We supply end-of-line equipment to packers of food and household goods, who share one palletizer between several lines.
We need a portable palletizing station: a collaborative robot arm with its controls, a carton gripper and a short powered infeed conveyor.

1. Volume: 200 stations a year.
2. Cartons: closed, flat on top, from 400 × 300 to 600 × 400 mm and 200 to 400 mm high. They weigh up to 30 kg, not counting the gripper.
3. Rate: eight cartons a minute.
4. Pallets: two, 1,200 × 1,200 × 140 mm, on the floor at either side of the station. Stacks reach 1,500 mm above the floor.
5. Cartons leave the customer's line in single file, 515 mm above the floor. The conveyor is to be no longer than 1.2 m.
6. One person moves the station with a hand pallet truck: 520 or 540 mm across the forks, each fork 160 wide and 1,150 long, 85 high when lowered. The conveyor may travel separately.
7. Floor space without the conveyor: at most 1.7 × 1.5 m. Mass with the conveyor: at most 650 kg.
8. Supply: a 230 V, 16 A single-phase socket, rated load 3.3 kW, and compressed air at 6 bar.
9. Protection: IP54, in packing halls.
10. Tool face: ISO 9409-1-50-4-M6. Customers also fit tools of their own, up to 5 kg with their centre within 200 mm of the face, and hold them at any angle.
11. After a stop or a power cut the arm must stay where it is and keep hold of its carton. If the air fails, the carton must be set down. Customers connect their own scanner or light curtain.
12. One standing operator runs the station from one side, away from the pallets.

The designer's answer:

**How high to put the shoulder**

The far corner of a pallet fixes the arm. The base is 430 mm wide to each side of its centre line, so a pallet reaches out to about 1,640. The smallest carton in its far corner has its centre 473 along and 1,490 across from the arm's base axis, a radius of 1,563 mm. The tool hangs plumb. From the wrist's pitch axis down to the gripper's lips I need 406 mm: 128 to the tool face, 170 for stem and carrier plate, 108 for bars and cups. Lips between 340 (one 200 mm carton on a pallet) and 1,500 put that axis between 746 and 1,906 above the floor.

The middle of that range is 1,326, and there I put the shoulder. The wrist then has to reach 1,419 out and 580 up or down, which is 1,533 mm. An upper arm of 895 and a forearm of 770 stretch to 1,665. A lifting column would add a guide and a drive just where the station must be stiffest, for reach that a fixed shoulder already gives.

For the near rows the arm must fold. The forearm's cast elbow sets it 190 mm beside the upper arm. With tubes of Ø135 and Ø104 that leaves 70 mm between them.

Five axes would stack plumb cartons. The customers' own tools must stand at any angle, so I take six, the last three from one small joint.

**Arm and cabinet on one footprint**

A pedestal behind the cabinet would put the arm's axis about 500 mm further along. On a base of the full 1.7 m the pallets could follow by only 200 mm, so their far corners would lie 1,680 mm away. To lift a carton 100 mm off a full stack there, the wrist would have to reach 1,680 mm where the links give 1,665. So the pedestal stands inside the cabinet, behind the switchgear. It is a 200 × 200 × 8 box tube, bolted to the deck. The roof has a hole for the arm's foot and lies 7 mm above the pedestal on squeezed foam, so the sheet metal carries none of the arm's load. The console slopes at the end away from the conveyor, with the middle of its screen 1,060 above the floor.

**What the joints must hold**

I count 30 kg of carton, 7 of gripper and 11 of wrist joints; the arm's own masses are estimates. In the pallet's far corner the load hangs 1.55 m out: 37 × 9.81 × 1.55 = 563 N m, and the arm adds about 300. The shoulder so holds about 870 N m.

- Shoulder: a 6.8 N m frameless motor on a 160:1 strain wave gear gives 6.8 × 160 × 0.75 = 816 N m rated, and the gear bears 1,147 at peak. The far corner lies above the rating while a carton is set down. Without the carton the load drops by some 460. Holding alone so averages √((3.5 × 870² + 2.5 × 410²) / 6) = 715 N m over a 6 s cycle; the motor's heat with acceleration is still to be worked out. Braking the planned descent, 340 mm in 0.8 s, takes 2.1 m/s² and makes the 870 about 1,060. That is too near the 1,120 allowed below for estimated masses: they must be weighed, or the descent slowed there.
- Base: the same motor at 100:1 gives 510 N m. A swing of 99° in 2 s asks 1.7 rad/s² of about 125 kg m², or 220 N m. The empty arm swings back 99° in 1.4 s, which peaks at 141°/s. At 160:1 that would need 3,800 rpm, and the motor stops at 3,300.
- Elbow: with the forearm level it holds 37 × 9.81 × 0.905 = 328 N m of load and some 110 of wrist and forearm. That is about 440, just over its rating of 430. Its peak is 840.
- Wrist pitch: 37 × 9.81 × 0.135 = 49 N m, and a few more for the joints beyond, against 75. Swinging a 400 mm high carton at 5 m/s² adds 30 × 5 × 0.61 = 92, and about 11 for the gripper. The joint then passes its rating for a moment, but stays under its peak of 178.

The brakes close without current. At the output they hold 9 × 160 = 1,440 N m at the shoulder, 800 at the elbow and 160 at each wrist.

Strain wave gears leave the middle of each joint open. A tube that turns with the output guards the lines there. Power pair and bus cable pass the first five joints and the air hose the second to fifth, so no line hangs on the links. A crossed roller bearing carries each output. The base's is rated at 1,127 N m against the 870, so the controller holds the shoulder to 1,120, a little under its own peak of 1,147. No controller limits a brake that closes in motion, with up to 1,440: what bearing, gear and foot screws then bear must be worked out before release.

**Making the arm at this volume**

The stations need 200 to 600 of each size of housing a year. That suits sand casting in A356 with machined seats; a die would hardly be used. Base and shoulder share their outside. The black caps are moulded in ABS. Motor cases, shields and flanges are turned; each shield's pilot and bearing seat are cut in one chucking.

The links are drawn 6061 tube, bonded over spigots 60 long, with eight dowels at each end in case a bond lets go. The shoulder's whole peak would stress the Ø135 × 5 tube by 1,147 N m / 64,000 mm³ = 18 MPa. Three times that beside a dowel hole is still far below the alloy's 276 MPa yield, and under its fatigue strength of about 97. Each joint's spigot is only 0.03 mm under its socket, so that radial screws draw the wall onto it and friction carries the link. In the elbow's flange their threads are 11 mm deep, which leaves 2.4 mm under the drill's point; at 13 mm it would leave 0.4 and could break through.

At the arm's foot these screws have only about 3% of friction in hand at the loosest fit, by estimate. So six hardened 6 mm dowels pass through socket and spigot there, 2 mm beside the screws' heads. They are pressed into the socket, have 0.2 mm of play in the spigot, and catch the arm if it slips. The shoulder's peak then puts 1,147 / (3 × 0.082) = 4,660 N on the worst placed one, and the base's peak of 900 N m another 900 / (6 × 0.082) = 1,830 N across it. Together that is 5,010 N, or 83 MPa on 6 × 10 mm of wall, against a yield of 276; the rest is for uneven bearing. A thread in each dowel serves to draw it when the arm comes off.

**Heavy, yet easy to move**

The deck is 20 mm plate: 1.31 m² × 20 × 7.85 = 206 kg, placed low on purpose. Two wings carry feet 595 mm out. The nearest tipping line passes 490 mm from the arm's axis and about 470 from the centre of base and cabinet, whose 430 kg or so resist with about 1,980 N m. Carton, gripper and outer arm tip with about 550.

The forks enter under the console. The deck's underside is 110 above the floor, which leaves 25 over lowered forks. Two stiffeners span 160 mm between them, and their mitred ends steer the forks in.

**Holding a carton by its top**

Clamps need room beside each carton, and a tight stack has none. I use two extruded bars with 27 bellows cups each. The cups cover 374 × 270 mm, so all 54 land on the smallest carton: 54 × 38 = 2,050 N for a weight of 294. One bar alone is no full backup: the carton would hang 74 mm off its middle, and its inner row of cups would pass its limit of 9 × 38 = 342 N.

An ejector in each bar makes the vacuum. The air valve latches, so a power cut does not shut it. If the supply fails, a 5 l receiver gives 10 l of free air for 2 bar of drop, which is 5 s at 120 l/min, and the arm sets the carton down.

**Infeed**

The conveyor is 1,020 mm long between its ends. Thirteen rollers at 76 mm pitch keep at least three under any carton. A 90 W gearmotor drives one, and round belts drive the rest. At 100 rpm a 600 mm carton moves its own length in 2.3 s. The guides slide on rods from a 490 mm lane down to 300, and a sensor at the end stop, 53 mm off the lane's middle, halts the rollers for each pick. A second one, 230 mm off, sees only cartons that run along the near guide close to its widest setting.

**Assembly and service**

The base is welded and coated, then takes pedestal and switchgear. The cabinet shell is lowered over both. Each joint is built as a unit, and the arm goes up from the foot, with the lines threaded through on the way. A cap with three screws opens onto each drive board, with the brake behind it. Changing a reducer means taking the arm apart at that joint.

**Check against the brief**

1. 200 a year: the processes suit it; not costed.
2. Cartons, 30 kg: grip met. The shoulder passes its continuous rating at the pallet's far corners, and the elbow slightly with the forearm level; the elbow stays under its peak, the shoulder only just while it brakes a descent.
3. Eight a minute: planned at 6 s a carton, which is ten; to be tested with 30 kg.
4. Pallets and 1,500 mm stacks: reach met, 1,574 of 1,665 mm with a top carton lifted 100 mm off the stack. Software alone keeps the arm off itself and the cabinet; its limits have yet to be set and tested.
5. Conveyor: met, rollers at 515 mm, 1,055 long with its sensors.
6. Pallet truck: met, with 20 or 30 mm beside the stiffeners. A truck 685 across does not pass the foot blocks.
7. Floor space: met, 1.50 × 1.31 m over feet and switch knob. Mass: met by estimate, about 565 of 650 kg, without the pump of point 11.
8. Supply: rating met, 30 A × 48 V = 1.4 kW for good and about 2 with all else. The controller allows 60 A × 48 V = 2.9 kW for two seconds; with losses, the 24 V side and the conveyor that may draw about 3.5 kW, just under the socket's 3.68 but over the rated 3.3. Unless the buyer allows that, the 60 A must come down to 55; the peaks are to be tested.
9. IP54: to be tested.
10. Tool face: met for its four M6 on 50 mm and its pilot, missed for the locating hole, where a pressed dowel stands 6 mm proud. The hole must be left open at 6 H7, and the pin go into the stem. A 5 kg tool asks up to 17 N m of the wrist pitch joint's 75, and the last joint's own weight about 5 more. A 30 kg carton must hang plumb.
11. Holding: met for the arm by its brakes, missed for the carton, which is held only while compressed air lasts. If a power cut also stops the compressor, the arm cannot set the carton down, and it falls. So before release the gripper must get a small electric vacuum pump with its own battery, which holds the carton until someone has got it down. Its flow, its battery and its lines to both bars have to be worked out; each kilogram of it adds 15 N m at the shoulder, and whether it keeps up with a leaky carton is to be tested. Setting down on air failure is to be tested. Terminals for a scanner are there.
12. One operator at the console: met for the controls, missed for safety until the arm has the cut-off described below; the conveyor's speed and lane width are set at the conveyor.

Weak spots remain. If a hose on the arm comes off, a carton hangs for an estimated 9 s, so nobody may stand under it; the pump of point 11 must cut in here too. Contact forces with people are to be tested. A loaded swing peaks at 2.7 m/s with ½ × 125 × 1.73² = 187 J, far more than a person can take. So the arm may run only while a scanner or light curtain reports its area clear, and before release it must get a cut-off that stops it short of the operator at the console, whether it swings round or leans back over the cabinet; both distances follow from its stopping time, still to be measured. The pallet rows beside the console leave that cut-off little room, so the arm may have to slow down there. A slip at the arm's foot, though caught by the dowels, would shift its far picks by up to 4 mm. The model still lacks the pump with its battery, the cut-off and the open locating hole. The wrist castings may hold small voids, so the first ones must be X-rayed. The wing feet have 16 mm of thread in the deck, so they level only a few millimetres and need longer studs.

design.py (build123d, millimetres) builds the pieces and their assembly, and ends with product, the parts list, where each made piece names the folder of its shop programs. Part 1 of 6:

FILE: design.py
"""Portable cobot palletizing station: a six-axis arm on its control cabinet, with vacuum gripper and infeed conveyor."""
import math
from collections import defaultdict
from functools import cache

from build123d import *


# ---------------------------------------------------------------- standard threads
PITCH = {3: 0.5, 4: 0.7, 5: 0.8, 6: 1, 8: 1.25, 10: 1.5, 12: 1.75, 16: 2}
CLEAR = {3: 3.4, 4: 4.5, 5: 5.5, 6: 6.6, 8: 9, 10: 11, 12: 13.5, 16: 17.5}
HEAD = {3: 5.5, 4: 7, 5: 8.5, 6: 10, 8: 13, 10: 16, 12: 18}
KEY = {3: 2.5, 4: 3, 5: 4, 6: 5, 8: 6, 10: 8, 12: 10}
BUTTON_HEAD = {4: (7.6, 2.2), 5: (9.5, 2.75), 6: (10.5, 3.3), 8: (14, 4.4)}
CLINCH = {4: (5.4, 7.9, 2), 5: (6.4, 8.7, 2), 6: (8.7, 11, 4)}  # self-clinching nuts: hole, body and its height
NUT = {5: (8, 4.7), 10: (16, 8.4), 12: (18, 10.8), 16: (24, 14.8)}
DOWEL_SEAT = {4: 3.97, 6: 5.97, 8: 7.97}  # reamed, for a pressed pin
SUNK_HEAD = 2.24  # ISO 10642 head, times the thread
G18, G18_PITCH = 9.728, 0.907  # ISO 228 G1/8
G14, G14_PITCH = 13.157, 1.337  # ISO 228 G1/4
FINE = 1.5  # pitch of the M20 glands

# ---------------------------------------------------------------- base
DECK, DECK_T = 130, 20
DECK_X0, DECK_X1, DECK_HALF = -8, 1460, 430
WING_W, WING_HALF = 110, 645
WING_X = DECK_X1 - WING_W / 2
BLOCK_W, BLOCK_H = 110, 45
CORNER_BLOCK, MIDDLE_BLOCK, MIDDLE_X = 200, 170, 815
BLOCK_Y = DECK_HALF - BLOCK_W / 2 - 5
FOOT_X, WING_FOOT_Y = 55, 595
OUTRIGGER_W, OUTRIGGER_H, OUTRIGGER_WALL, OUTRIGGER_CAP = 100, 50, 4, 3
PALLET_SENSOR_Y = (470, 545)
# The stiffeners lie between the forks of a pallet truck, 520 or 540 across forks of 160, which their mitred ends steer in
STIFFENER_W, STIFFENER_H, STIFFENER_WALL, STIFFENER_L, STIFFENER_Y, STIFFENER_MITRE = 60, 40, 4, 1250, 50, 45

# ---------------------------------------------------------------- cabinet
CAB_L, CAB_HALF, TOP = 1140, 250, 1150
KNEE, SLOPE = 520, 21
SKIN = 2
EDGE_D, EDGE_WALL, EDGE_R = 30, 2, 50  # the rounded edges are a bent tube
EDGE_IN = SKIN + EDGE_D / 2
EDGE_Y = CAB_HALF - EDGE_IN
SKIN_SEAM = 620  # welded and ground flush
FRONT_TOP = TOP - KNEE * math.tan(math.radians(SLOPE))
PANEL_T, PANEL_LAP = 1.5, 35
SEAL_GAP, SEAL_T, MAT_D, MAT_T = 1, 1.5, 136, 8  # foam under the panels, and the filter mats
PANEL = [(80, 170), (1055, 170), (1055, 1065), (525, 1065), (80, 888)]
PANEL_SCREWS = [(300, 188), (750, 188), (1037, 370), (1037, 790), (750, 1047), (300, 956), (98, 790), (98, 370)]
SILL, SILL_T, SILL_L, SILL_PITCH = 35, 4, 1020, 440
SILL_Y = CAB_HALF - SKIN - 21
DOOR_HALF, DOOR_Z0, DOOR_Z1, DOOR_T, DOOR_DEEP, DOOR_GAP = 205, 165, 875, 1.5, 19, 2
PIVOT_X, PIVOT_Y, PIVOT_D, PIVOT_L, PIVOT_M = 10, DOOR_HALF - 10, 6, 10, 8
DOOR_SWING = round(2 * math.degrees(math.atan2(DOOR_HALF + DOOR_GAP - PIVOT_Y, PIVOT_X)), 1)
LUG_L, LUG_W, LUG_T, WASHER_T, DOOR_PLAY = 30, 20, 10, 1.6, 1
GUTTER_W, GUTTER_DEEP, GUTTER_T, GUTTER_HALF = 30, 25, 2, DOOR_HALF + 6  # a gutter frames the doorway, and drains under the door
GUTTER_X, GUTTER_Z0, GUTTER_Z1 = SKIN + GUTTER_DEEP, DOOR_Z0 - WASHER_T - GUTTER_T, DOOR_Z1 + WASHER_T + DOOR_PLAY + GUTTER_T
DOOR_SEAL_W, DOOR_SEAL_T, DOOR_SQUEEZE = 12, 6, 2  # the gutter's lip presses into the foam on the door
WIPER_D, WIPER_T, HOSE_GUIDE_H = 12, 3, 14
LOCK_Y, LOCK_Z, LOCK_CUT, CAM_Z = -140, 512, (22, 108), 545
KEEPER, KEEPER_T, KEEPER_L, CAM_T, CAM_RAMP = 20, 3, 50, 4, 3
ISOLATOR_Z, VENT_Z, VENT_RINGS, VENT_PITCH, VENT_HOLE = 715, 298, 5, 12, 6
FAN_Z, FAN_HOLES = 900, 105
GLAND_Z, GLAND_Y, DRAIN_Y = 200, (-170, -125, -80, -35, 100, 150), 30
TOP_GLAND_X, TOP_GLAND_Y = 1055, (-30, 100)  # hose guide and arm socket, lower than the shoulder that swings over them
HOSE_LOOP_Z, HOSE_CLAMP_Z, RETRACTOR_Z, RETRACTOR_D = 450, 950, 260, 64
SCREEN_AT, SCREEN_L, SCREEN_W, SCREEN_LIP = 312, 255, 370, 12  # along the slope from its lower corner
SCREEN_DEEP, SCREEN_PITCH, SCREEN_CLAMP_T = 48, 120, 2
ROW_AT, STOP_Y = 112, 135
RUN_BUTTONS, RESET_BUTTON, RELEASE_BUTTONS = [(ROW_AT, 25), (ROW_AT, -55)], (ROW_AT, -135), [(495, 135), (495, -135)]
BUTTONS = [*RUN_BUTTONS, RESET_BUTTON, *RELEASE_BUTTONS]
BUTTON_HOLE = 22.3  # IEC 60947-5-1
LAMP_X, LAMP_Y = 560, 165
ARM_X = 813
COLUMN, COLUMN_WALL, COLUMN_R = 200, 8, 16  # pedestal
PLATE_T, SOLE, SOLE_BORE, CROWN_PLATE, CROWN_BORE, SOLE_BOLTS = 22, 360, 100, 260, 80, (300, 150)
PLATE_STOCK, CROWN_THREAD, CROWN_DOWEL = 25, 16, 10  # both plates are faced after welding, and the top is then tapped and reamed
CROWN_SEAT, CROWN_CLAMPS = 270, 225  # the top's faced seat, and the square of holes by which the fixture steadies it
ROOF_GAP = 7  # 10 mm foam, squeezed between pedestal and roof, takes up the welded shell's scatter
ROOF_FOAM = ROOF_GAP + SKIN - 0.1
PEDESTAL_TOP = TOP - SKIN - ROOF_GAP
GUSSET_W, GUSSET_H, GUSSET_T = 70, 220, 10
BACK_X, BACK_T, BACK_HALF, BACK_Z0, BACK_Z1 = 330, 3, 200, 160, 880  # backplate
BACK_SCREWS = [(y, z) for y in (-180, 180) for z in (200, 850)]
UPRIGHT, UPRIGHT_T, UPRIGHT_H = 40, 4, 790
RAIL_Z, RAIL_L, RAIL_SCREW = (770, 590), 390, 155  # EN 60715 top-hat rails
# Units on the rails: rail, y, width, height, depth
RAIL_UNITS = {"Breaker": (0, 120, 36, 82, 70), "Mains filter": (0, 65, 50, 90, 70), "Contactor": (0, 0, 45, 78, 86),
              "Safety relay": (0, -102, 45, 100, 114), "Bus breaker": (0, -138, 18, 82, 70), "Control supply": (1, 105, 63, 125, 113),
              "Motion controller": (1, 0, 130, 110, 75), "Terminal row": (1, -108, 72, 50, 42), "Mains fuses": (0, 165, 36, 82, 70),
              "Control fuses": (1, 167, 48, 70, 50), "Conveyor contactor": (0, -172, 36, 78, 70), "Signal terminals": (1, -170, 48, 70, 50)}
CONTACTOR_STEP = -52
# Units screwed to the backplate: side, y, z, width, height, depth
PLATE_UNITS = {"Drive supply": (-1, 0, 370, 280, 178, 64), "Brake chopper": (1, 0, 820, 220, 60, 40),
               "Backup unit": (1, 70, 660, 90, 130, 90), "Vacuum valve": (1, -50, 660, 70, 45, 35), "Earth bar": (1, 0, 268, 90, 14, 24),
               "Supply terminals": (-1, 131, 215, 30, 50, 45), "Conveyor terminals": (-1, -131, 215, 30, 50, 45)}
EAR, EARTH_STUD = 16, (0, 180)
REGULATOR_Y, REGULATOR_Z, REGULATOR_W, REGULATOR_H, REGULATOR_DEEP = 30, 520, 96, 46, 46  # outside, on the rear skin
RECEIVER_D, RECEIVER_L, RECEIVER_Z, RECEIVER_EAR, RECEIVER_PORT, RECEIVER_OUT = 130, 400, 650, 25, 30, 69  # beside the pedestal
TEE_W, TEE_H, CHECK_L = 22, 40, 38

# ---------------------------------------------------------------- arm
YAW, LEAN, DROOP = 3, 6.4, 42  # base turned, upper arm back from upright, forearm below level
UPPER_ARM, FOREARM = 895, 770
GAP = 1  # between two links
STEP, BAND_T, TRIM_T, TRIM_GAP = 1, 1.5, 0.8, 1  # seat of the band that covers a link's screws
STRETCH = 1  # the rubber band is so much smaller than its seat
SINK = 0.4  # of those screws under the seat
SOCKET_PLAY = 0.03  # they draw the socket's wall onto its spigot, which friction then holds
FIT, BOND, GRIP = 0.04, 0.06, 0.02  # play of a turned pilot and of a bonded seat; interference of a bearing's outer ring
SLIP, LINK_BOND = 0.02, 0.2  # play of a spigot that centres a gear or an encoder; the bond line in a link tube's raw bore
PRESS, SEAL_GRIP = 0.05, 0.25  # interference of a hub on the rotor shaft, and of a lip seal in its bore
FACE, PILOT, BEARING_W, BALL, SEAL_W = 5, 2, 7, 3.5, 5
CENTRING, DOWEL_L = 1.2, 12  # the spigots between a reducer's parts, and the dowels in its output
DOWEL_ROOM = 0.5  # along the first dowel's slot, and round the second dowel
WEB, BEARING_STOP, COVER_T, COVER_PILOT, NIP = 3, 5, 7, 1.5, 0.1  # seat and cover of the rotor's fixed bearing
BUSH_SEAT, BUSH_LIP = 3, 2.5  # the bushes on a cable tube's mouths
TUBE_SEAT, TUBE_BEARING_W, HUB_SOCKET, DISC_PLAY = 8, 4, 5, 0.1
SHIELD_T, WAVE_T, BOARD_T, RETAINER_T = 8, 0.6, 1.6, 1.5
GASKET_T, FOAM_T, HATCH_GAP, HATCH_FOAM = 2, 3, 1, 1.5  # gaps under the caps, and the foam that is squeezed into them
RING_T, READER_T, READ_GAP = 4, 2.5, 0.5  # encoders
POSTS, CLAMPS, BRAKE_SCREWS, LEAD_ANGLES = (30, 150, 270), (90, 210, 330), (60, 180, 300), (291, 300, 309)
COVER_SCREWS = (45, 135, 225, 315)
BRIDGE_W, BRIDGE_FOOT, BRIDGE_REACH, BRIDGE_PAD_L, BRIDGE_SCREWS, BRIDGE_SEAT = 32, 14, 28, 18, (-7, 7), 18  # heat bridge
PAD_GAP, PAD_T = 1, 1.2  # the gap under a board's switches, and the pad that is squeezed into it
CAP_DRAFT, CAP_RISE = 1, 3  # the mould needs the draft


class Joint:
    """One size of joint. z runs from the housing's front edge to the cap, and the neck points along y."""

    def __init__(self, **sizes):
        self.__dict__.update(sizes)
        self.case0 = FACE + self.hat_l
        self.ring0 = FACE + self.spline_l + 2 * self.out_m + 1.5
        self.ring1 = self.case0 - self.brim
        self.seat = self.case0 + self.case_t
        self.wall1 = self.case0 + WEB
        self.bearing1 = self.wall1 - BEARING_STOP
        self.bearing0 = self.bearing1 - BEARING_W
        self.boss0 = self.bearing0 - COVER_PILOT
        self.cover0 = self.boss0 - NIP - COVER_T
        self.boss_d = self.bearing + 4 * self.small_m + 4
        self.stack0 = self.wall1 + 2 + (self.winding - self.stack) / 2
        self.case1 = self.wall1 + self.winding + 5
        self.shield1 = self.case1 + SHIELD_T
        self.board = self.shield1 + self.post
        self.motor_ring = self.board - READER_T - READ_GAP - RING_T
        self.shaft1 = self.motor_ring - 1
        self.output_ring = self.board + BOARD_T + READER_T + READ_GAP
        self.tube1 = self.output_ring + RING_T
        self.retainer = self.board + BOARD_T + self.upper_post
        self.clamp_r = (self.case_d + self.stator) / 4
        self.flat = self.post_r / 2 + 8
        self.hub = self.shaft - 1
        self.nose = self.shaft - 2
        self.nose_seal = self.nose + 12
        self.pilot = self.teeth_d + 5
        self.journal = self.tube - 1
        self.ring_seat = self.tube - 2
        self.encoder = self.shaft + 14
        self.spigot_d = self.socket - SOCKET_PLAY
        self.link_n = 2 * self.n  # two radial screws between each pair of the output flange's own


# hat_l is the catalogue length of the hat set, and snap the groove, thickness and width of the rotor's snap ring.
# The first two lines of each size are its outside
LARGE = Joint(name="Large", d=192, front=98, top=212, neck_d=180, neck=120, rim=146, slant=28, crown=17, band=18,
              disc=120, wall=6, cap_t=3,
              fit=0.14, socket=164, depth=20, n=12, link_m=6, link_l=20, out_m=6, out_l=45, out_sunk=8, out_pcd=136, dowel=6,
              gear_d=180, gear_pcd=168, gear_n=12, gear_m=6, gear_l=45, ring_d=154, hat_l=56.5, brim=5, spline_l=19, teeth_d=114, race_d=140, roller=9,
              ledge_d=156, ledge=14, case_t=6, case_d=131, stator=115, stack=40, winding=53, stator_bore=87, rotor_bore=72,
              shaft=40, bearing=52, snap=(39, 1.5, 2.3), shaft_bore=31, flats=36, tube=26, tube_bore=22, tube_bearing=32, brake=102, brake_l=21, brake_pcd=94,
              small_m=4, post_r=61.5, post=30, upper_post=20, board_d=136, board_bore=31, lead=3.8, lead_hole=4.5, bridge_x=59)
MEDIUM = Joint(name="Medium", d=154, front=82, top=182, neck_d=148, neck=130, rim=141, slant=16, crown=16, band=16,
               disc=64, wall=5, cap_t=3,
               fit=0.12, socket=132, depth=18, n=10, link_m=5, link_l=16, out_m=5, out_l=40, out_sunk=7.5, out_pcd=116, dowel=6,
               gear_d=146, gear_pcd=138, gear_n=18, gear_m=4, gear_l=40, ring_d=129, hat_l=51, brim=4, spline_l=17, teeth_d=101, race_d=119, roller=6,
               ledge_d=126, ledge=12, case_t=5, case_d=120, stator=104, stack=23, winding=34, stator_bore=78, rotor_bore=64,
               shaft=40, bearing=52, snap=(39, 1.5, 2.3), shaft_bore=31, flats=36, tube=26, tube_bore=22, tube_bearing=32, brake=76, brake_l=21, brake_pcd=68,
               small_m=4, post_r=46.5, post=30, upper_post=30, board_d=136, board_bore=31, lead=3.8, lead_hole=4.5, bridge_x=56)
SMALL = Joint(name="Small", d=106, front=64, top=142, neck_d=100, neck=70, rim=107, slant=16, crown=14, band=13,
              disc=56, wall=4, cap_t=2.5,
              fit=0.08, socket=88, depth=14, n=8, link_m=4, link_l=12, out_m=4, out_l=30, out_sunk=5, out_pcd=74, dowel=4,
              gear_d=98, gear_pcd=91, gear_n=12, gear_m=3, gear_l=30, ring_d=83, hat_l=34, brim=3, spline_l=10, teeth_d=63, race_d=77, roller=4,
              ledge_d=84, ledge=9, case_t=5, case_d=82, stator=70, stack=18, winding=28, stator_bore=51, rotor_bore=40,
              shaft=25, bearing=37, snap=(24.2, 1.2, 1.75), shaft_bore=20, flats=22.5, tube=18, tube_bore=14, tube_bearing=23, brake=57, brake_l=16, brake_pcd=50,
              small_m=3, post_r=38, post=25, upper_post=12, board_d=92, board_bore=21, lead=2, lead_hole=3.5, bridge_x=None)
BOARD_HOLE = {3: 3.2, 4: 4.3}
# Sockets of the two drive boards; only the brake's is underneath, where the housing's rim is lowest
SOCKETS = {"Large": {"power in": (-34, 10), "power out": (-17, 31.5), "power wrist": (-34, -7), "bus in": (3, 33), "bus out": (17.5, 33),
                     "motor": (58.9, 0), "brake": (-34, -49)},
           "Small": {"power in": (-24, 8), "power out": (-19, 21.5), "bus in": (5, 22.5), "bus out": (18.5, 22.5), "motor": (40, 0), "brake": (-22, -32),
                     "tool": (-7, 22.5)}}
MOTOR_PINS, MOTOR_BAY = {"Large": 10, "Small": 3.5}, {"Large": (18, 38), "Small": (12, 18)}  # the motor plug's pitch and room
POWER_PLUG, PLUG_ROOM = {"Large": 15.5, "Small": 10.2}, 2  # width of the XT60 and XT30, and the room beside them
NECK_BLEND = 5
PORT_Z, PORT_ANGLE = {"Large": 108, "Small": 95}, {"Large": 0, "Small": 180}  # hose ports in the base and tool joints
PORT_M, PORT_L, PORT_FLANGE, PORT_DEEP, PORT_MOUTH = 16, 18, 19, 7.5, 14  # their bulkhead elbow
PORT_PAD = 22  # the flat inside the wall for its sealing ring

FOOT_D, FOOT_NECK, FOOT_H, FOOT_SKIRT, FOOT_FLARE, FOOT_BORE = 236, 188, 86, 34, 54, 150
FOOT_PCD, FOOT_BOLTS, FOOT_SEAT, FOOT_TRIM, FOOT_PORT_Z = 208, 8, 21, 28, 27
FOOT_PINS, FOOT_PIN_L, FOOT_PIN_PLAY = 6, 20, 0.2  # dowels through socket and spigot, between the radial screws
UPPER_D, UPPER_WALL, LOWER_SLEEVE, UPPER_SLEEVE, SPIGOT = 135, 5, 89, 45, 60
LINK_PINS, LINK_PIN, PIN_SINK = 8, 6, 0.3  # dowels through tube and spigot, filled and painted over
FORE_D, FORE_WALL, WRIST_SLEEVE = 104, 4, 40
ELBOW_DROP, ELBOW_L = 108, 190
# Sections of the forearm's elbow: along the forearm, above its axis, turn, outer and inner radius
ELBOW = [(0, ELBOW_DROP - GAP, 0, 75, 62), (0, 86, 0, 75, 62), (6, 56, 18, 73, 66), (32, 24, 47, 67, 61),
         (74, 5, 74, 60, 54), (128, 0, 90, 54.5, 47), (ELBOW_L, 0, 90, FORE_D / 2, 42)]
ELBOW_THROAT = 55  # the spigot's bore is cored so far on into the bend, which keeps the wall even
HATCH_X, HATCH_Z, HATCH_Y, HATCH_D, HATCH_BORE, HATCH_DEEP, HATCH_PCD, HATCH_H, HATCH_T = 42, -70, -74, 80, 52, 36, 68, 7, 2.5
HATCH_CAP_D, HATCH_SLANT = 88, 8

# ---------------------------------------------------------------- tool and gripper
TOOL_D, TOOL_L, TOOL_BOSS, TOOL_TRIM, TOOL_PORT_Z = 104, 58, 64, 26, -42
TOOL_PCD, TOOL_PILOT, TOOL_BOSS_D = 50, 31.5, 63  # ISO 9409-1-50-4-M6
STEM_D, STEM_BLEND, STEM_L, STEM_DISC, STEM_HEAD_D, STEM_FOOT_D, STEM_PCD, STEM_PILOT = 32, 4, 160, 9, 66, 86, 70, 4
CARRIER_L, CARRIER_W, CARRIER_T = 210, 200, 10
BAR_L, BAR_W, BAR_H, BAR_Y, BAR_WALL, BAR_FLOOR, BAR_RIB, BAR_PORT = 388, 130, 54, 74, 3, 5, 14, 6.5
BAR_SCREWS = (170, 16)  # each way, about the bar's rib line
END_T, END_GASKET, END_GAP = 6, 1, 0.8
CUP_D, CUP_H, CUP_PITCH, CUP_ROWS, CUP_COLUMNS = 38, 54, 42, 3, 9
INLET_X, EXHAUST_X = 170, 125
PORT_RING, PORT_CORD, PORT_RECESS = 11, 1.5, (14.2, 1.15)  # O-rings between an ejector and its bar

# ---------------------------------------------------------------- conveyor
CONV_X0, CONV_X1, CONV_Y, CONV_HALF = 1630, 2650, -75, 325
SIDE_Z0, SIDE_Z1, SIDE_T, SIDE_FLANGE = 340, 502, 3, 52
ROLLER_D, ROLLER_Z, ROLLER_X, ROLLER_PITCH, ROLLERS, DRIVEN = 50, 490, 1684, 76, 13, 4  # count and driven roller
GROOVES, BELT_D, BELT_R = (-300, -284, -268), 5, 21.5
LEG, LEG_WALL, LEG_X, LEG_Y, LEG_Z0, LEG_PLATE = 50, 2, (1730, 2420), 296, 62, 12
TIE, CROSS_Z, LONG_Z = 40, 186, 222
TAB_H, TAB_T, TAB_PITCH = 84, 3, 34  # the tabs by which sides and cross ties are screwed to the legs
TAB_Z = (CROSS_Z, SIDE_Z0 - TAB_H / 2)
LEG_SPARE_Z, TIE_HOLE_Y = (97, 133, 242), 38  # spare holes in the legs and the cross ties
RIVET_NUT_D, RIVET_NUT_HEAD, RIVET_NUT_L = 11, 14, 13  # M8, as set
CROSS_TIE, LONG_TIE = 2 * LEG_Y - LEG, LEG_X[1] - LEG_X[0] - LEG
STOP_T, STOP_Z1, STOP_FLANGE, STOP_WINDOW, STOP_SCREW_Z = 5, 635, 42, (584, 57, 532), (400, 445)
EYES = [(-73, 524, -12), (-250, 550, 12)]  # carton sensors: across, height, and their screws' offset
LENS_OUT, LENS_D, EYE_TONGUE = 20, 10, (56, 24)  # the lens lies toward the lane's middle; a tongue in the window takes the screws
BRACKET_X, BRACKET_Z, ROD_Z, ROD_D, ROD_L = {-1: (1755, 2045), 1: (1840, 2235, 2525)}, (418, 458), 560, 12, 225
BRACKET_OUT = 42
GUIDE_Y, GUIDE_T, GUIDE_Z0, BACKING_W, BACKING_T = {-1: -245, 1: 245}, 10, 522, 40, 20
LEAD_IN = (60, 8)  # the bevel that steers a carton in between the guides
GUIDES = {"Near guide": (1700, 2500, 590), "Far guide": (2110, 2630, 607), "Stop guide": (1700, 2100, 633)}
STOP_GUIDE_SCREW = 2000
TRAY_X, TRAY_L, TRAY_Y0, TRAY_Y1, TRAY_H, TRAY_T = 1975, 200, -465, -60, 45, 3
MOTOR_Z, MOTOR_FACE, MOTOR_FEET = SIDE_Z0 + 50, -250, (110, 50)
BELT_HATCH, BELT_HATCH_X, BELT_HATCH_Z, BELT_HATCH_SCREWS = (136, 84), 1945, 392, (110, 50)
BOX_X, BOX_L, BOX_DEEP, BOX_Z0, BOX_Z1, BOX_SCREWS = 2365, 250, 168, 120, 455, (180, 60)
BOX_SCREW_Z, SIDE_EARTH = 400, (2030, 380)
POST, POST_X, POST_Y, POST_Z0, POST_Z1 = 30, 2215, -530, 104, 726
POST_PLATE_Z, POST_PLATE_H, POST_PLATE_T, POST_PLATE_Z2, POST_SLOT_Z, POST_SLOT_L = 408, 156, 4, (340, 358), 425, 108
POST_ARM_Z, POST_ARM_H, POST_ARM_T, POST_ARM_FOOT, POST_ARM_PITCH = 440, 80, 6, 55, 54
GUARD_X0, GUARD_Y, GUARD_Z0, GUARD_GAP, GUARD_T = 1668, -255, 481, 2, 1.5
SHIELD_X, SHIELD_Y, SHIELD_FLOOR, SHIELD_END = (1640, 2640), -256, 40, 62

UP = (Align.CENTER, Align.CENTER, Align.MIN)
DOWN = (Align.CENTER, Align.CENTER, Align.MAX)


# ================================================================ features that many pieces share
def polar(r, angle, z=0):
    return r * math.cos(math.radians(angle)), r * math.sin(math.radians(angle)), z


def spaced(n, shift=0):
    return [360 * (k + shift) / n for k in range(n)]


def grid(a, b):
    return [(x * a / 2, y * b / 2) for x in (-1, 1) for y in (-1, 1)]


def facing(origin, way, x=None):
    """A place whose z points that way."""
    return Plane(origin, x_dir=x, z_dir=way).location


def radial(r, angle, z):
    return facing(polar(r, angle, z), polar(1, angle), (0, 0, 1))


def half_section(*corners):
    """Half of a turned piece, from (diameter, z) or (diameter, z, chamfer)."""
    points, outline = [Vector(c[0] / 2, c[1]) for c in corners], []
    for k, (corner, at) in enumerate(zip(corners, points)):
        beside = (points[k - 1], points[(k + 1) % len(points)])
        outline += [at + (p - at).normalized() * corner[2] for p in beside] if len(corner) > 2 else [at]
    with BuildSketch(Plane.XZ) as section:
        Polygon(*outline, align=None)
    return section.sketch


def ring_section(outer, inner, z0, z1, edge=0):
    broken = (edge,) if edge else ()
    return half_section((inner, z0, *broken), (outer, z0, *broken), (outer, z1, *broken), (inner, z1, *broken))


def bent_section(plane, corners, t, radius):
    """Sheet of thickness t to the left of the corners' line, bent to that inner radius."""
    points = [Vector(*c) for c in corners]
    ways = [(b - a).normalized() for a, b in zip(points, points[1:])]
    left = [Vector(-w.Y, w.X) for w in ways]
    mitres = [left[0], *((a + b) / (1 + a.dot(b)) for a, b in zip(left, left[1:])), left[-1]]
    other = [p + m * t for p, m in zip(points, mitres)]
    with BuildSketch(plane) as section:
        Polygon(*points, *other[::-1], align=None)
        for k in range(1, len(points) - 1):
            inner, outer = (other[k], points[k]) if ways[k - 1].cross(ways[k]).Z > 0 else (points[k], other[k])
            fillet(section.vertices().sort_by_distance(inner)[0], radius)
            fillet(section.vertices().sort_by_distance(outer)[0], radius + t)
    return section.sketch


def tapped(m, depth):
    """A blind thread and the tap drill's run-out, at the current locations."""
    Cylinder(m / 2, depth, align=DOWN, mode=Mode.SUBTRACT)
    Cylinder((m - PITCH[m]) / 2, depth + 2 * PITCH[m], align=DOWN, mode=Mode.SUBTRACT)


def bored(d, depth):
    Cylinder(d / 2, depth, align=DOWN, mode=Mode.SUBTRACT)


def make_tube(d, wall, length):
    with BuildPart() as tube:
        with BuildSketch():
            Circle(d / 2)
            Circle(d / 2 - wall, mode=Mode.SUBTRACT)
        extrude(amount=length)
    return tube.part


def make_box_tube(w, h, wall, length, r=None):
    with BuildPart() as tube:
        with BuildSketch():
            RectangleRounded(w, h, r or 2 * wall)
            RectangleRounded(w - 2 * wall, h - 2 * wall, (r or 2 * wall) - wall, mode=Mode.SUBTRACT)
        extrude(amount=length)
    return tube.part


def make_angle(leg, t, length):
    with BuildPart() as angle:
        with BuildSketch():
            Polygon((0, 0), (leg, 0), (leg, t), (t, t), (t, leg), (0, leg), align=None)
        extrude(amount=length)
    return angle.part


def make_ring(outer, inner, z0, z1, edge=0):
    with BuildPart() as ring:
        revolve(ring_section(outer, inner, z0, z1, edge), Axis.Z)
    return ring.part


# ================================================================ arm: housings, caps and links
def neck_frame(j):
    """Where the next link's frame stands on a housing."""
    return facing((0, j.neck + GAP, j.front), (0, 1, 0), (1, 0, 0))


def rim_plane(j, lift=0):
    return Plane((0, 0, j.rim), x_dir=(1, 0, 0), z_dir=(0, -math.sin(math.radians(j.slant)), math.cos(math.radians(j.slant)))).offset(lift)


def link_screws(j, d):
    """The radial screws of a socket of outer diameter d, in the frame of the joint that sits in it."""
    return [radial(d / 2 - STEP - SINK, a, -GAP - j.band / 2) for a in spaced(j.link_n, 0.5)]


def socket(j, d, band):
    """What is machined out of a link's end: the bore for a spigot, the band's seat and the countersunk holes"""
    head = SUNK_HEAD * j.link_m
    with BuildPart() as cut:
        revolve(half_section((0, 3), (d + 8, 3), (d + 8, -GAP - band), (d - 2 * STEP, -GAP - band), (d - 2 * STEP, -GAP),
                             (j.socket, -GAP, 0.5), (j.socket, -GAP - j.depth), (0, -GAP - j.depth)), Axis.Z)
        with Locations(*[at * Pos(0, 0, STEP) for at in link_screws(j, d)]):
            Cone(0, head / 2 + STEP, head / 2 + STEP, align=DOWN)
            Cylinder(CLEAR[j.link_m] / 2, (d - j.socket) / 2 + 2, align=DOWN)
    return cut.part


def spigot_threads(j):
    with Locations(*[radial(j.socket / 2, a, -GAP - j.band / 2) for a in spaced(j.link_n, 0.5)]):
        tapped(j.link_m, j.link_l - 3 - 2 * (j is MEDIUM))  # the drill's point stays clear of the elbow flange's bore


@cache
def housing_outside(j, stock=0):
    with BuildPart() as tee:
        with Locations((0, 0, -stock)):
            Cylinder(j.d / 2, j.top + 40, align=UP)
        with Locations(facing((0, 0, j.front), (0, 1, 0), (1, 0, 0))):
            Cylinder(j.neck_d / 2, j.neck + stock, align=UP, rotation=(0, 0, 90))
        fillet([e for e in tee.edges() if e.geom_type not in (GeomType.LINE, GeomType.CIRCLE)], NECK_BLEND)
        split(bisect_by=rim_plane(j, stock), keep=Keep.BOTTOM)
    return tee.part


@cache
def housing_room(j, past=5, stock=0):
    """The cored inside: the barrel behind the reducer's ledge, and the way through the neck"""
    back, inner, ledge = j.seat + j.ledge, j.d - 2 * j.wall, j.ledge_d / 2 - stock
    with BuildPart() as room:
        with Locations(facing((0, 0, j.front), (0, 1, 0), (1, 0, 0))):
            Cylinder(j.socket / 2 - 4, j.neck + past, align=UP, rotation=(0, 0, 90))
        Cylinder(j.d / 2 + 0.5, back + 3, align=UP, mode=Mode.SUBTRACT)
        with BuildSketch(Plane.XZ) as barrel:
            Polygon((0, -past), (ledge, -past), (ledge, back), (inner / 2, back), (inner / 2, j.top + past), (0, j.top + past), align=None)
            fillet(barrel.vertices().sort_by_distance((inner / 2, back))[0], 2)
        revolve(axis=Axis.Z)
    return room.part


def port_place(j):
    return radial(j.d / 2, PORT_ANGLE[j.name], PORT_Z[j.name])


def port_seat(j):
    """Where the bulkhead elbow's flange bears on the inside of the wall; its y points round toward the neck."""
    r = math.sqrt((j.d / 2 - j.wall) ** 2 - (PORT_FLANGE / 2) ** 2)
    return radial(r, PORT_ANGLE[j.name], PORT_Z[j.name]) * Rot(0, 0, 180 * (PORT_ANGLE[j.name] < 90))


def port_pad(j):
    with BuildPart() as pad:
        with Locations(port_seat(j)):
            Cylinder(PORT_PAD / 2, j.wall / 2, align=UP)
    return pad.part


def make_housing(j, port=False):
    with BuildPart() as housing:
        add(housing_outside(j))
        add(housing_room(j), mode=Mode.SUBTRACT)
        revolve(half_section((0, 0), (j.gear_d + 1, 0), (j.gear_d, 0.5), (j.gear_d, j.seat), (0, j.seat)), Axis.Z, mode=Mode.SUBTRACT)
        with Locations(*[polar(j.gear_pcd / 2, a, j.seat + j.ledge + 2) for a in spaced(j.gear_n, 0.5)]):
            bored(j.gear_m, j.ledge + 2)
        add(neck_frame(j) * socket(j, j.neck_d, j.band), mode=Mode.SUBTRACT)
        if port:
            add(port_pad(j))
            with Locations(port_place(j)):
                bored(PORT_M + 0.5, j.wall + 1.5)
    return housing.part


def cap_body(j, inset=0):
    """The cap's outside, or with an inset its hollow; it leans in by its draft and has a raised middle."""
    lean = math.tan(math.radians(CAP_DRAFT))
    low = j.rim - j.d / 2 * math.tan(math.radians(j.slant))
    r, top = j.d / 2 - inset, j.top - inset
    with BuildPart() as body:
        with BuildSketch(Plane.XZ) as section:
            Polygon((0, low - 10), (r + 10 * lean, low - 10), (r - (top - low) * lean, top), (j.disc / 2 - inset / 2, top),
                    (j.disc / 2 - inset / 2 - CAP_RISE, top + CAP_RISE), (0, top + CAP_RISE), align=None)
            fillet(section.vertices().sort_by_distance((r, top))[0], j.crown - inset)
        revolve(axis=Axis.Z)
    return body.part


def cap_wells(j):
    """Wells and holes for the cap's three screws."""
    m, floor = j.small_m, j.retainer + RETAINER_T + j.cap_t
    with BuildPart() as wells:
        with Locations(*[polar(j.post_r, a, floor) for a in POSTS]):
            Cone(HEAD[m] / 2 + 0.4, HEAD[m] / 2 + 1, j.top + 5 - floor, align=UP)
            Cylinder(CLEAR[m] / 2, j.cap_t, align=DOWN)
    return wells.part


def make_cap(j):
    m, floor = j.small_m, j.retainer + RETAINER_T
    with BuildPart() as hollow:
        add(cap_body(j, j.cap_t))
        with Locations(*[polar(j.post_r, a, floor) for a in POSTS]):
            Cone(HEAD[m] / 2 + 2.2, HEAD[m] / 2 + 3, j.top + 5 - floor, align=UP, mode=Mode.SUBTRACT)
    with BuildPart() as cap:
        add(cap_body(j))
        split(bisect_by=rim_plane(j, GASKET_T), keep=Keep.TOP)
        add(hollow.part, mode=Mode.SUBTRACT)
        add(cap_wells(j), mode=Mode.SUBTRACT)
    return cap.part


def make_cap_gasket(j):
    stretch = 1 / math.cos(math.radians(j.slant))
    with BuildPart() as gasket:
        with BuildSketch():
            Ellipse(j.d / 2 + 0.5, (j.d / 2 + 0.5) * stretch)
            Ellipse(j.d / 2 - j.wall - 0.5, (j.d / 2 - j.wall - 0.5) * stretch, mode=Mode.SUBTRACT)
        extrude(amount=FOAM_T)
    return gasket.part


def make_band(j):
    seat = j.neck_d - 2 * STEP
    return make_ring(seat + 2 * BAND_T - STRETCH, seat - STRETCH, -GAP - j.band, -GAP)


def make_trim(d, width):
    """A rolled strip that is sprung over a link's screws."""
    r = d / 2 - STEP
    with BuildPart() as trim:
        revolve(ring_section(2 * (r + TRIM_T), 2 * r, -GAP - width + 0.2, -GAP - 0.2), Axis.Z, 360 - math.degrees(TRIM_GAP / r))
    return trim.part


def foot_blank():
    with BuildPart() as blank:
        revolve(half_section((FOOT_BORE, -GAP - FOOT_H, 1), (FOOT_D, -GAP - FOOT_H, 1), (FOOT_D, -GAP - FOOT_H + FOOT_SKIRT),
                             (FOOT_NECK + 16, -GAP - FOOT_H + FOOT_FLARE - 3), (FOOT_NECK, -GAP - FOOT_H + FOOT_FLARE),
                             (FOOT_NECK, -GAP - FOOT_TRIM), (FOOT_NECK - 2 * STEP, -GAP - FOOT_TRIM), (FOOT_NECK - 2 * STEP, -GAP),
                             (LARGE.socket, -GAP, 0.5), (LARGE.socket, -GAP - LARGE.depth), (FOOT_BORE, -GAP - LARGE.depth)), Axis.Z)
    return blank.part


FOOT_DOWELS = [polar(FOOT_PCD / 2, a)[:2] for a in (90, 270)]
FOOT_HOLES = [polar(FOOT_PCD / 2, a)[:2] for a in spaced(FOOT_BOLTS, 0.5)]
FOOT_PORT = radial(FOOT_D / 2, 0, -GAP - FOOT_H + FOOT_PORT_Z)


def foot_pins(d):
    """They catch the arm if the friction of the radial screws gives way."""
    return [radial(d / 2, a, -GAP - LARGE.band / 2) for a in spaced(FOOT_PINS, 0.25)]


def make_arm_foot():
    bottom = -GAP - FOOT_H
    with BuildPart() as foot:
        add(foot_blank())
        add(socket(LARGE, FOOT_NECK, FOOT_TRIM), mode=Mode.SUBTRACT)
        with Locations(*foot_pins(FOOT_NECK - 2 * STEP)):
            bored(DOWEL_SEAT[LINK_PIN], (FOOT_NECK - LARGE.socket) / 2)
        with Locations(*[(x, y, bottom + FOOT_FLARE) for x, y in FOOT_HOLES]):
            CounterBoreHole(CLEAR[10] / 2, 9, FOOT_FLARE - FOOT_SEAT, FOOT_FLARE)
        with Locations(*[facing((x, y, bottom), (0, 0, -1)) for x, y in FOOT_DOWELS]):
            bored(8.2, 14)
        with Locations(FOOT_PORT):
            bored(20, 14)  # M20 x 1.5 for the base connector
            bored(20 - FINE, (FOOT_D - FOOT_BORE) / 2 + 2)
    return foot.part


def link_pins(d, z):
    return [radial(d / 2, a, z) for a in spaced(LINK_PINS)]


def tube_pins(d, length):
    return link_pins(d, SPIGOT / 2) + link_pins(d, length - SPIGOT / 2)


def make_link_tube(d, wall, length):
    """The dowels clock the two ends to each other, and carry the link if a bond lets go."""
    with BuildPart() as tube:
        add(make_tube(d, wall, length))
        with Locations(*tube_pins(d, length)):
            bored(DOWEL_SEAT[LINK_PIN], wall + 1)
    return tube.part


def make_sleeve(j, collar, d, wall, length, bore):
    """Joins a link's tube to a neck: spigot, collar, a length at the tube's size, and a bonded, pinned seat."""
    z0, end, seat = -GAP - j.depth + 0.5, -GAP + length, d - 2 * wall - 2 * LINK_BOND
    shoulder = [(j.neck_d, -GAP + collar, 0.5), (d, -GAP + collar)] if collar else []
    wide = d - 2 * wall - 9
    inside = [(wide, end + SPIGOT, 0.5)] + ([(wide, 8 + (wide - bore) / 2), (bore, 8)] if wide > bore else [])
    with BuildPart() as sleeve:
        revolve(half_section((bore, z0, 0.5), (j.spigot_d, z0, 0.8), (j.spigot_d, -GAP), (j.neck_d, -GAP), *shoulder,
                             *([] if collar else [(d, end - 10)]), (d, end), (seat, end), (seat, end + SPIGOT, 1), *inside), Axis.Z)
        spigot_threads(j)
        with Locations(*link_pins(seat, end + SPIGOT / 2)):
            bored(LINK_PIN + 0.1, 6)
    return sleeve.part


def make_lower_sleeve():
    return make_sleeve(LARGE, 3, UPPER_D, UPPER_WALL, LOWER_SLEEVE, 116)


def make_upper_sleeve():
    return make_sleeve(MEDIUM, 5, UPPER_D, UPPER_WALL, UPPER_SLEEVE, 96)


def make_wrist_sleeve():
    return make_sleeve(SMALL, 0, FORE_D, FORE_WALL, WRIST_SLEEVE, 62)


UPPER_TUBE = UPPER_ARM - LARGE.neck - LOWER_SLEEVE - MEDIUM.neck - UPPER_SLEEVE
FORE_TUBE = FOREARM - ELBOW_L - SMALL.neck - WRIST_SLEEVE
FORE_SEAT = FORE_D - 2 * FORE_WALL - 2 * LINK_BOND
ELBOW_END = facing((ELBOW_L, 0, -ELBOW_DROP), (1, 0, 0), (0, 0, 1))
HATCH = facing((HATCH_X, HATCH_Y, HATCH_Z), (0, -1, 0), (1, 0, 1))
HATCH_RIM = Plane((0, HATCH_CAP_D / 2, 0), x_dir=(1, 0, 0)).rotated((HATCH_SLANT, 0, 0)).shift_origin(Axis.Z)


def make_upper_arm_tube():
    return make_link_tube(UPPER_D, UPPER_WALL, UPPER_TUBE)


def make_forearm_tube():
    return make_link_tube(FORE_D, FORE_WALL, FORE_TUBE)


@cache
def elbow_loft(inside):
    with BuildPart() as bend:
        for x, above, turn, outer, inner in ELBOW:
            s, c = math.sin(math.radians(turn)), math.cos(math.radians(turn))
            with BuildSketch(Plane((x, 0, above - ELBOW_DROP), x_dir=(c, 0, s), z_dir=(s, 0, -c))):
                Circle(inner if inside else outer)
        loft()
    return bend.part


@cache
def elbow_outside(stock=0):
    with BuildPart() as outside:
        add(elbow_loft(False))
        with Locations(HATCH * Pos(0, 0, stock)):
            Cone(HATCH_D / 2 + 1.5, HATCH_D / 2, 49 + stock, align=DOWN)  # a flat boss under the cap, which can be milled
    return outside.part


@cache
def elbow_room():
    with BuildPart() as room:
        add(elbow_loft(True))
        with Locations(ELBOW_END):
            Cylinder(ELBOW[-1][4], ELBOW_THROAT, align=DOWN)
    return room.part


def make_forearm_elbow():
    with BuildPart() as elbow:
        add(elbow_outside())
        add(elbow_room(), mode=Mode.SUBTRACT)
        add(ELBOW_END * make_tube(FORE_SEAT, FORE_SEAT / 2 - ELBOW[-1][4], SPIGOT))
        with Locations(*[ELBOW_END * at for at in link_pins(FORE_SEAT, SPIGOT / 2)]):
            bored(LINK_PIN + 0.1, 7)
        add(socket(MEDIUM, MEDIUM.neck_d, MEDIUM.band), mode=Mode.SUBTRACT)
        with Locations(HATCH):
            bored(HATCH_BORE, HATCH_DEEP)
            with Locations(*[polar(HATCH_PCD / 2, a) for a in POSTS]):
                tapped(3, 6)
    return elbow.part


def elbow_cap_body(inset=0):
    with BuildPart() as body:
        with Locations((0, 0, -15)):
            Cone(HATCH_CAP_D / 2 + 0.2 - inset, HATCH_CAP_D / 2 - 0.2 - inset, 15 + HATCH_H - inset, align=UP)
        fillet(body.edges().sort_by(Axis.Z)[-1], 4 - inset)
    return body.part


def elbow_cap_wells():
    with BuildPart() as wells:
        with Locations(*[polar(HATCH_PCD / 2, a, 3) for a in POSTS]):
            Cone(3.1, 3.4, HATCH_H, align=UP)
            Cylinder(CLEAR[3] / 2, 3, align=DOWN)
    return wells.part


def make_elbow_cap():
    with BuildPart() as hollow:
        add(elbow_cap_body(HATCH_T))
        with Locations(*[polar(HATCH_PCD / 2, a) for a in POSTS]):
            Cone(4.8, 5.1, HATCH_H, align=UP, mode=Mode.SUBTRACT)
        revolve(half_section((HATCH_BORE + 1.6, 0), (HATCH_BORE + 4.6, 0), (HATCH_BORE + 5.2, HATCH_H), (HATCH_BORE + 1, HATCH_H)),
                Axis.Z, mode=Mode.SUBTRACT)  # the rib that presses the gasket
    with BuildPart() as cap:
        add(elbow_cap_body())
        split(bisect_by=HATCH_RIM, keep=Keep.TOP)
        add(hollow.part, mode=Mode.SUBTRACT)
        add(elbow_cap_wells(), mode=Mode.SUBTRACT)
    return cap.part


def make_hatch_gasket():
    with BuildPart() as gasket:
        with BuildSketch():
            Circle(HATCH_D / 2 - 0.5)
            Circle(HATCH_BORE / 2, mode=Mode.SUBTRACT)
            with Locations(*[polar(HATCH_PCD / 2, a) for a in POSTS]):
                Circle(CLEAR[3] / 2, mode=Mode.SUBTRACT)
        extrude(amount=HATCH_FOAM)
    return gasket.part


# ================================================================ inside a joint
def gear_holes(j, z):
    return [polar(j.gear_pcd / 2, a, z) for a in spaced(j.gear_n, 0.5)]


def out_holes(j, z):
    return [polar(j.out_pcd / 2, a, z) for a in spaced(j.n)]


def out_dowels(j):
    """Not opposite each other, so that the flange fits one way only and gives the joint its zero."""
    return [polar(j.out_pcd / 2, a, FACE) for a in (180 / j.n, 180 - 180 / j.n)]

def make_output_flange(j):
    end, recess, top = -GAP - j.depth, j.out_pcd - HEAD[j.out_m] - 8, FACE + PILOT
    floor = top - SEAL_W - 1
    with BuildPart() as flange:
        revolve(half_section((recess, end, 0.5), (j.spigot_d, end, 0.8), (j.spigot_d, FACE, 0.8), (j.pilot - FIT, FACE),
                             (j.pilot - FIT, top, 0.4), (j.nose_seal, top, 0.5), (j.nose_seal, floor + 1), (j.nose + 4, floor + 1), (j.nose + 4, floor),
                             (j.journal, floor, 0.3), (j.journal, floor - TUBE_SEAT, 0.5), (recess, floor - TUBE_SEAT)), Axis.Z)
        with Locations(*[facing(p, (0, 0, -1)) for p in out_holes(j, end)]):
            CounterBoreHole(CLEAR[j.out_m] / 2, HEAD[j.out_m] / 2 + 0.5, j.out_sunk, FACE - end)
        with Locations(*out_dowels(j)):
            bored(DOWEL_SEAT[j.dowel], DOWEL_L / 2 + 1)
            bored(j.dowel - 0.2, DOWEL_L / 2 + 1.5)
        if j is LARGE:  # for the dowels at the arm's foot; the shoulder's flange is the same piece
            with Locations(*foot_pins(j.socket)):
                bored(LINK_PIN + FOOT_PIN_PLAY, 11)
        spigot_threads(j)
    return flange.part


TUBE_ROOT = FACE + PILOT - SEAL_W - 1
TUBE_FRONT = TUBE_ROOT - TUBE_SEAT


def make_cable_tube(j):
    """Pressed into the output flange up to a shoulder; its far end slides in a ball bearing, and has a shoulder for the output encoder."""
    seat, journal, stub = j.journal + PRESS, j.journal - SLIP, j.ring_seat - SLIP
    front, rear = TUBE_FRONT - BUSH_SEAT, j.tube1 + BUSH_SEAT
    with BuildPart() as tube:
        revolve(half_section((j.tube_bore, front), (stub, front, 0.3), (stub, TUBE_FRONT), (seat, TUBE_FRONT + 0.5), (seat, TUBE_ROOT), (j.tube, TUBE_ROOT),
                             (j.tube, j.shaft1), (journal, j.shaft1), (journal, j.output_ring), (stub, j.output_ring),
                             (stub, rear, 0.3), (j.tube_bore, rear)), Axis.Z)
    return tube.part


def make_tube_bush(j):
    """Caps a mouth of the cable tube; its round lip keeps the lines off the tube's edge."""
    outer, seat, lip = j.tube_bore + 6, j.ring_seat + FIT, j.tube_bore - 0.6
    with BuildPart() as bush:
        revolve(half_section((seat, 0.5 - BUSH_SEAT, 0.3), (outer, 0.5 - BUSH_SEAT), (outer, BUSH_LIP, 0.5), (lip, BUSH_LIP), (lip, 0, 0.3), (seat, 0)), Axis.Z)
        fillet(bush.edges().group_by(Axis.Z)[-1].sort_by(SortBy.LENGTH)[0], 2)
    return bush.part


def make_encoder_hub(j):
    """Caps the rotor shaft: the motor encoder lies on its shoulder, and the cable tube's bearing in its bore."""
    front, rear, outer, seat = j.shaft1 - HUB_SOCKET - j.motor_ring, RING_T, j.shaft + 5, j.shaft + 3 - SLIP
    web, bore = j.shaft1 - j.motor_ring, j.tube_bearing - GRIP / 2
    with BuildPart() as hub:
        revolve(half_section((j.hub + FIT, front, 0.4), (outer, front, 0.4), (outer, 0), (seat, 0), (seat, rear, 0.3), (bore, rear, 0.3), (bore, 0),
                             (j.tube_bearing - 2, 0), (j.tube_bearing - 2, web), (j.hub + FIT, web)), Axis.Z)
    return hub.part


def bridge_outline():
    """From the foot's middle: outward, and up from the end shield."""
    half, under, top = BRIDGE_FOOT / 2, LARGE.brake_l + 1, LARGE.post - PAD_GAP
    return [(-half, 0), (half, 0), (half, top - 3), (-half, top - 3), (BRIDGE_PAD_L - BRIDGE_REACH, top), (-BRIDGE_REACH, top), (-BRIDGE_REACH, under), (-half, under)]


def make_heat_bridge():
    """Stands on the end shield and reaches over the brake to the board, under its six switches."""
    with BuildPart() as bridge:
        with BuildSketch(Plane.XZ):
            Polygon(*bridge_outline(), align=None)
        extrude(amount=BRIDGE_W / 2, both=True)
        top = bridge_outline()[2][1]
        with Locations(*[(0, y, top) for y in BRIDGE_SCREWS]):
            CounterBoreHole(CLEAR[4] / 2, 4, top - BRIDGE_SEAT, top)
    return bridge.part


def make_heat_pad():
    with BuildPart() as pad:
        with Locations((-BRIDGE_REACH, 0, LARGE.post - PAD_GAP)):
            Box(BRIDGE_PAD_L, BRIDGE_W, PAD_T, align=(Align.MIN, Align.CENTER, Align.MIN))
    return pad.part


def bridge_screws(j):
    return [(j.bridge_x, y, j.shield1) for y in BRIDGE_SCREWS if j.bridge_x]


def cover_holes(j, z):
    return [facing(polar((j.bearing + j.boss_d) / 4, a, z), (0, 0, -1)) for a in COVER_SCREWS]


def make_motor_case(j):
    """Its spigot centres the rotor, and with it the wave generator, in the flexspline's brim; the fixed bearing's boss stands inside the hat."""
    front, seat = j.case0 - CENTRING, j.bearing - GRIP
    with BuildPart() as case:
        revolve(half_section((seat, j.boss0, 0.4), (j.boss_d, j.boss0, 0.5), (j.boss_d, front), (j.ring_d - FIT, front, 0.3), (j.ring_d - FIT, j.case0),
                             (j.gear_d - j.fit, j.case0, 0.4), (j.gear_d - j.fit, j.seat, 0.5), (j.case_d, j.seat),
                             (j.case_d, j.case1, 0.4), (j.stator + BOND, j.case1, 0.4), (j.stator + BOND, j.stack0), (j.stator - 3, j.stack0),
                             (j.stator - 3, j.wall1), (j.bearing - 4, j.wall1, 0.4), (j.bearing - 4, j.bearing1), (seat, j.bearing1)), Axis.Z)
        with Locations(*gear_holes(j, j.seat)):
            bored(CLEAR[j.gear_m], j.case_t)
        with Locations(*[polar(j.clamp_r, a, j.case1) for a in CLAMPS], *cover_holes(j, j.boss0)):
            tapped(j.small_m, 10)
    return case.part


def make_bearing_cover(j):
    """Its spigot clamps the fixed bearing's outer ring against the wave generator's thrust, and centres the grease seal."""
    spigot, end = j.bearing - GRIP - FIT, COVER_T + NIP + COVER_PILOT
    with BuildPart() as cover:
        revolve(half_section((j.bearing, 0, 0.5), (j.boss_d, 0, 0.5), (j.boss_d, COVER_T), (spigot, COVER_T), (spigot, end, 0.3),
                             (j.bearing - 4, end), (j.bearing - 4, SEAL_W), (j.bearing, SEAL_W)), Axis.Z)
        with Locations(*cover_holes(j, 0)):
            bored(CLEAR[j.small_m], COVER_T)
    return cover.part


def lead_radius(j):
    return (j.brake + j.stator) / 4 + 0.5 * (j is SMALL)


def shield_threads(j):
    return [polar(j.post_r, a, j.shield1) for a in POSTS] + [polar(j.brake_pcd / 2, a, j.shield1) for a in BRAKE_SCREWS] + bridge_screws(j)


def make_end_shield(j):
    front, floor = j.case1 - PILOT, j.case1 - PILOT + BEARING_W + WAVE_T
    with BuildPart() as shield:
        revolve(half_section((j.bearing + 0.01, front, 0.4), (j.stator + BOND - FIT, front, 0.4), (j.stator + BOND - FIT, j.case1), (j.case_d, j.case1),
                             (j.case_d, j.shield1, 0.4), (j.bearing - 6, j.shield1), (j.bearing - 6, floor), (j.bearing + 0.01, floor)), Axis.Z)
        with Locations(*[polar(j.clamp_r, a, j.shield1) for a in CLAMPS]):
            bored(CLEAR[j.small_m], SHIELD_T)
        with Locations(*shield_threads(j)):
            bored(j.small_m, SHIELD_T + PILOT)
        with Locations(*[polar(lead_radius(j), a, j.shield1) for a in LEAD_ANGLES]):
            bored(j.lead_hole, SHIELD_T + PILOT)  # the motor's leads
    return shield.part


def shaft_blank(j):
    tip, front, journal, collar, seat = FACE + PILOT - SEAL_W, FACE + 4, j.shaft + 0.01, j.shaft + 3, j.rotor_bore - BOND
    with BuildPart() as blank:
        revolve(half_section((j.shaft_bore, tip, 0.3), (j.nose, tip, 0.5), (j.nose, front - 0.5), (j.hub, front),
                             (j.hub, FACE + j.spline_l + 2), (journal, FACE + j.spline_l + 2),
                             (journal, j.bearing1), (collar, j.bearing1), (collar, j.stack0 - 3), (seat + 3, j.stack0 - 3), (seat + 3, j.stack0),
                             (seat, j.stack0), (seat, j.stack0 + j.stack, 0.5), (collar, j.stack0 + j.stack), (collar, j.case1 - PILOT),
                             (journal, j.case1 - PILOT), (journal, j.shield1), (j.hub, j.shield1), (j.hub, j.shaft1, 0.4),
                             (j.shaft_bore, j.shaft1, 0.3)), Axis.Z)
    return blank.part


def snap_groove(j):
    """Diameter and ends; the groove's play lies under the bearing, so that the ring holds that against the collar."""
    groove, t, width = j.snap
    return groove, j.bearing0 - t, j.bearing0 + 0.1


def make_rotor_shaft(j):
    """The lip seal in the output flange runs on its nose; the brake disc slides on its two flats."""
    with BuildPart() as shaft:
        add(shaft_blank(j))
        revolve(ring_section(j.shaft + 1, *snap_groove(j)), Axis.Z, mode=Mode.SUBTRACT)
        with BuildSketch(Plane.XY.offset(j.shield1 + 1)):
            Circle(j.shaft / 2)
            Rectangle(j.shaft, j.flats, mode=Mode.SUBTRACT)
        extrude(amount=j.post, mode=Mode.SUBTRACT)
    return shaft.part


def board_holes(j):
    """One board serves the large and the medium joint."""
    return [polar(size.post_r, a)[:2] for size in ((j,) if j is SMALL else (LARGE, MEDIUM)) for a in POSTS]


def make_drive_board(j):
    with BuildPart() as board:
        with BuildSketch():
            Circle(j.board_d / 2)
            with Locations((0, j.flat)):
                Rectangle(j.board_d, j.board_d, align=(Align.CENTER, Align.MIN), mode=Mode.SUBTRACT)
            Circle(j.board_bore / 2, mode=Mode.SUBTRACT)
            with Locations(*board_holes(j)):
                Circle(BOARD_HOLE[j.small_m] / 2, mode=Mode.SUBTRACT)
        extrude(amount=BOARD_T)
    return board.part


def make_cable_plate(j):
    """A horseshoe over the board, open over the power and bus plugs, with a bay for the motor's plug and slots for the cables' ties."""
    board = "Small" if j is SMALL else "Large"
    plug, (deep, wide) = SOCKETS[board]["motor"], MOTOR_BAY[board]
    mouth = round(POWER_PLUG[board] + 2 * (PLUG_ROOM - SOCKETS[board]["power out"][0]))
    with BuildPart() as plate:
        with BuildSketch():
            Circle(j.post_r + 6)
            Circle(j.post_r - 6, mode=Mode.SUBTRACT)
            with Locations((plug[0] - deep / 2 - 8, 0)):
                Rectangle(j.d, wide + 20, align=(Align.MIN, Align.CENTER))
            Circle(j.post_r + 6, mode=Mode.INTERSECT)
            with Locations((plug[0] - deep / 2, 0)):
                Rectangle(j.d, wide, align=(Align.MIN, Align.CENTER), mode=Mode.SUBTRACT)
            with Locations((0, j.flat)):
                Rectangle(j.d, j.d, align=(Align.CENTER, Align.MIN), mode=Mode.SUBTRACT)
            Rectangle(mouth, j.d, align=(Align.CENTER, Align.MIN), mode=Mode.SUBTRACT)
            with Locations(*[polar(j.post_r, a) for a in POSTS]):
                Circle(CLEAR[j.small_m] / 2, mode=Mode.SUBTRACT)
            with Locations(*[Pos(polar(j.post_r, a)) * Rot(0, 0, a + 90) for a in (180, 225, 305)]):
                SlotOverall(9, 3, mode=Mode.SUBTRACT)
        extrude(amount=RETAINER_T)
    return plate.part


# ---------------------------------------------------------------- bought parts of a joint
def raceway(j, play=0):
    """The outer half of the crossed rollers' section, from the front."""
    middle, half = (j.ring0 + j.ring1 - 1) / 2, j.roller / math.sqrt(2)
    return [(j.race_d + play, middle - half), (j.race_d + play + 2 * half, middle), (j.race_d + play, middle + half)]


def out_thread(j):
    return 1.5 * j.out_m + 0.5


def make_output_bearing_outer(j):
    """Its back is relieved over the flexspline's diaphragm."""
    bore = j.race_d + 0.3
    with BuildPart() as ring:
        revolve(half_section((bore, j.ring0), (j.gear_d - j.fit, j.ring0, 0.4), (j.gear_d - j.fit, j.ring1 - 1.5),
                             (j.gear_d - 2, j.ring1 - 1.5), (j.gear_d - 2, j.ring1, 0.3), (j.ring_d, j.ring1), (j.ring_d, j.ring1 - 1),
                             (bore, j.ring1 - 1), *raceway(j, 0.3)[::-1]), Axis.Z)
        with Locations(*gear_holes(j, j.ring1)):
            bored(CLEAR[j.gear_m], j.ring1 - j.ring0)
    return ring.part


def make_output_bearing_inner(j):
    """With its rollers. The threads end in a flange in front of the raceway, which so has the whole room between the hat and the outer screws."""
    front, flange, bore = FACE + j.spline_l, j.ring0 - 0.5, j.teeth_d + 3
    with BuildPart() as ring:
        revolve(half_section((bore, front - CENTRING), (j.pilot - SLIP, front - CENTRING, 0.3), (j.pilot - SLIP, front), (j.ring_d, front),
                             (j.ring_d, flange), (j.race_d, flange), *raceway(j), (j.race_d, j.ring1 - 1), (bore, j.ring1 - 1)), Axis.Z)
        with Locations(*[facing(p, (0, 0, -1)) for p in out_holes(j, front)]):
            tapped(j.out_m, out_thread(j))
    return ring.part


def make_circular_spline(j):
    """A recess in each face, clear of the teeth, takes the spigots of the output flange and the output bearing.
    The spigot alone centres the flange. One dowel clocks it, in a radial slot made to order; the other has room, and bears only in a crash."""
    back, teeth = FACE + j.spline_l, j.teeth_d + 1
    clocking, second = (facing(p, (0, 0, -1), (*p[:2], 0)) for p in out_dowels(j))
    with BuildPart() as ring:
        revolve(half_section((j.pilot, FACE), (j.ring_d - 1, FACE, 0.3), (j.ring_d - 1, back, 0.3), (j.pilot, back), (j.pilot, back - CENTRING - 0.3),
                             (teeth, back - CENTRING - 0.3), (teeth, FACE + PILOT + 0.3), (j.pilot, FACE + PILOT + 0.3)), Axis.Z)
        with Locations(*out_holes(j, back)):
            bored(CLEAR[j.out_m], j.spline_l)
        with BuildSketch(Plane(clocking)):
            SlotOverall(j.dowel + DOWEL_ROOM, j.dowel + SLIP)
        extrude(amount=-DOWEL_L / 2 - 1, mode=Mode.SUBTRACT)
        with Locations(second):
            bored(j.dowel + DOWEL_ROOM, DOWEL_L / 2 + 1)
    return ring.part


def make_flexspline(j):
    """The lip of its brim is centred on the output bearing's outer ring."""
    mouth, bore, lip = FACE + PILOT + 1, j.teeth_d - 1, j.gear_d - 2 + SLIP
    with BuildPart() as hat:
        revolve(half_section((bore, mouth), (j.teeth_d + 0.8, mouth), (j.teeth_d + 0.8, FACE + j.spline_l), (j.teeth_d, FACE + j.spline_l + 1),
                             (j.teeth_d, j.ring1), (lip, j.ring1), (lip, j.ring1 - CENTRING), (j.gear_d - 0.2, j.ring1 - CENTRING),
                             (j.gear_d - 0.2, j.case0), (j.ring_d, j.case0), (j.ring_d, j.ring1 + 1), (bore, j.ring1 + 1)), Axis.Z)
        with Locations(*gear_holes(j, j.case0)):
            bored(CLEAR[j.gear_m], j.brim)
    return hat.part
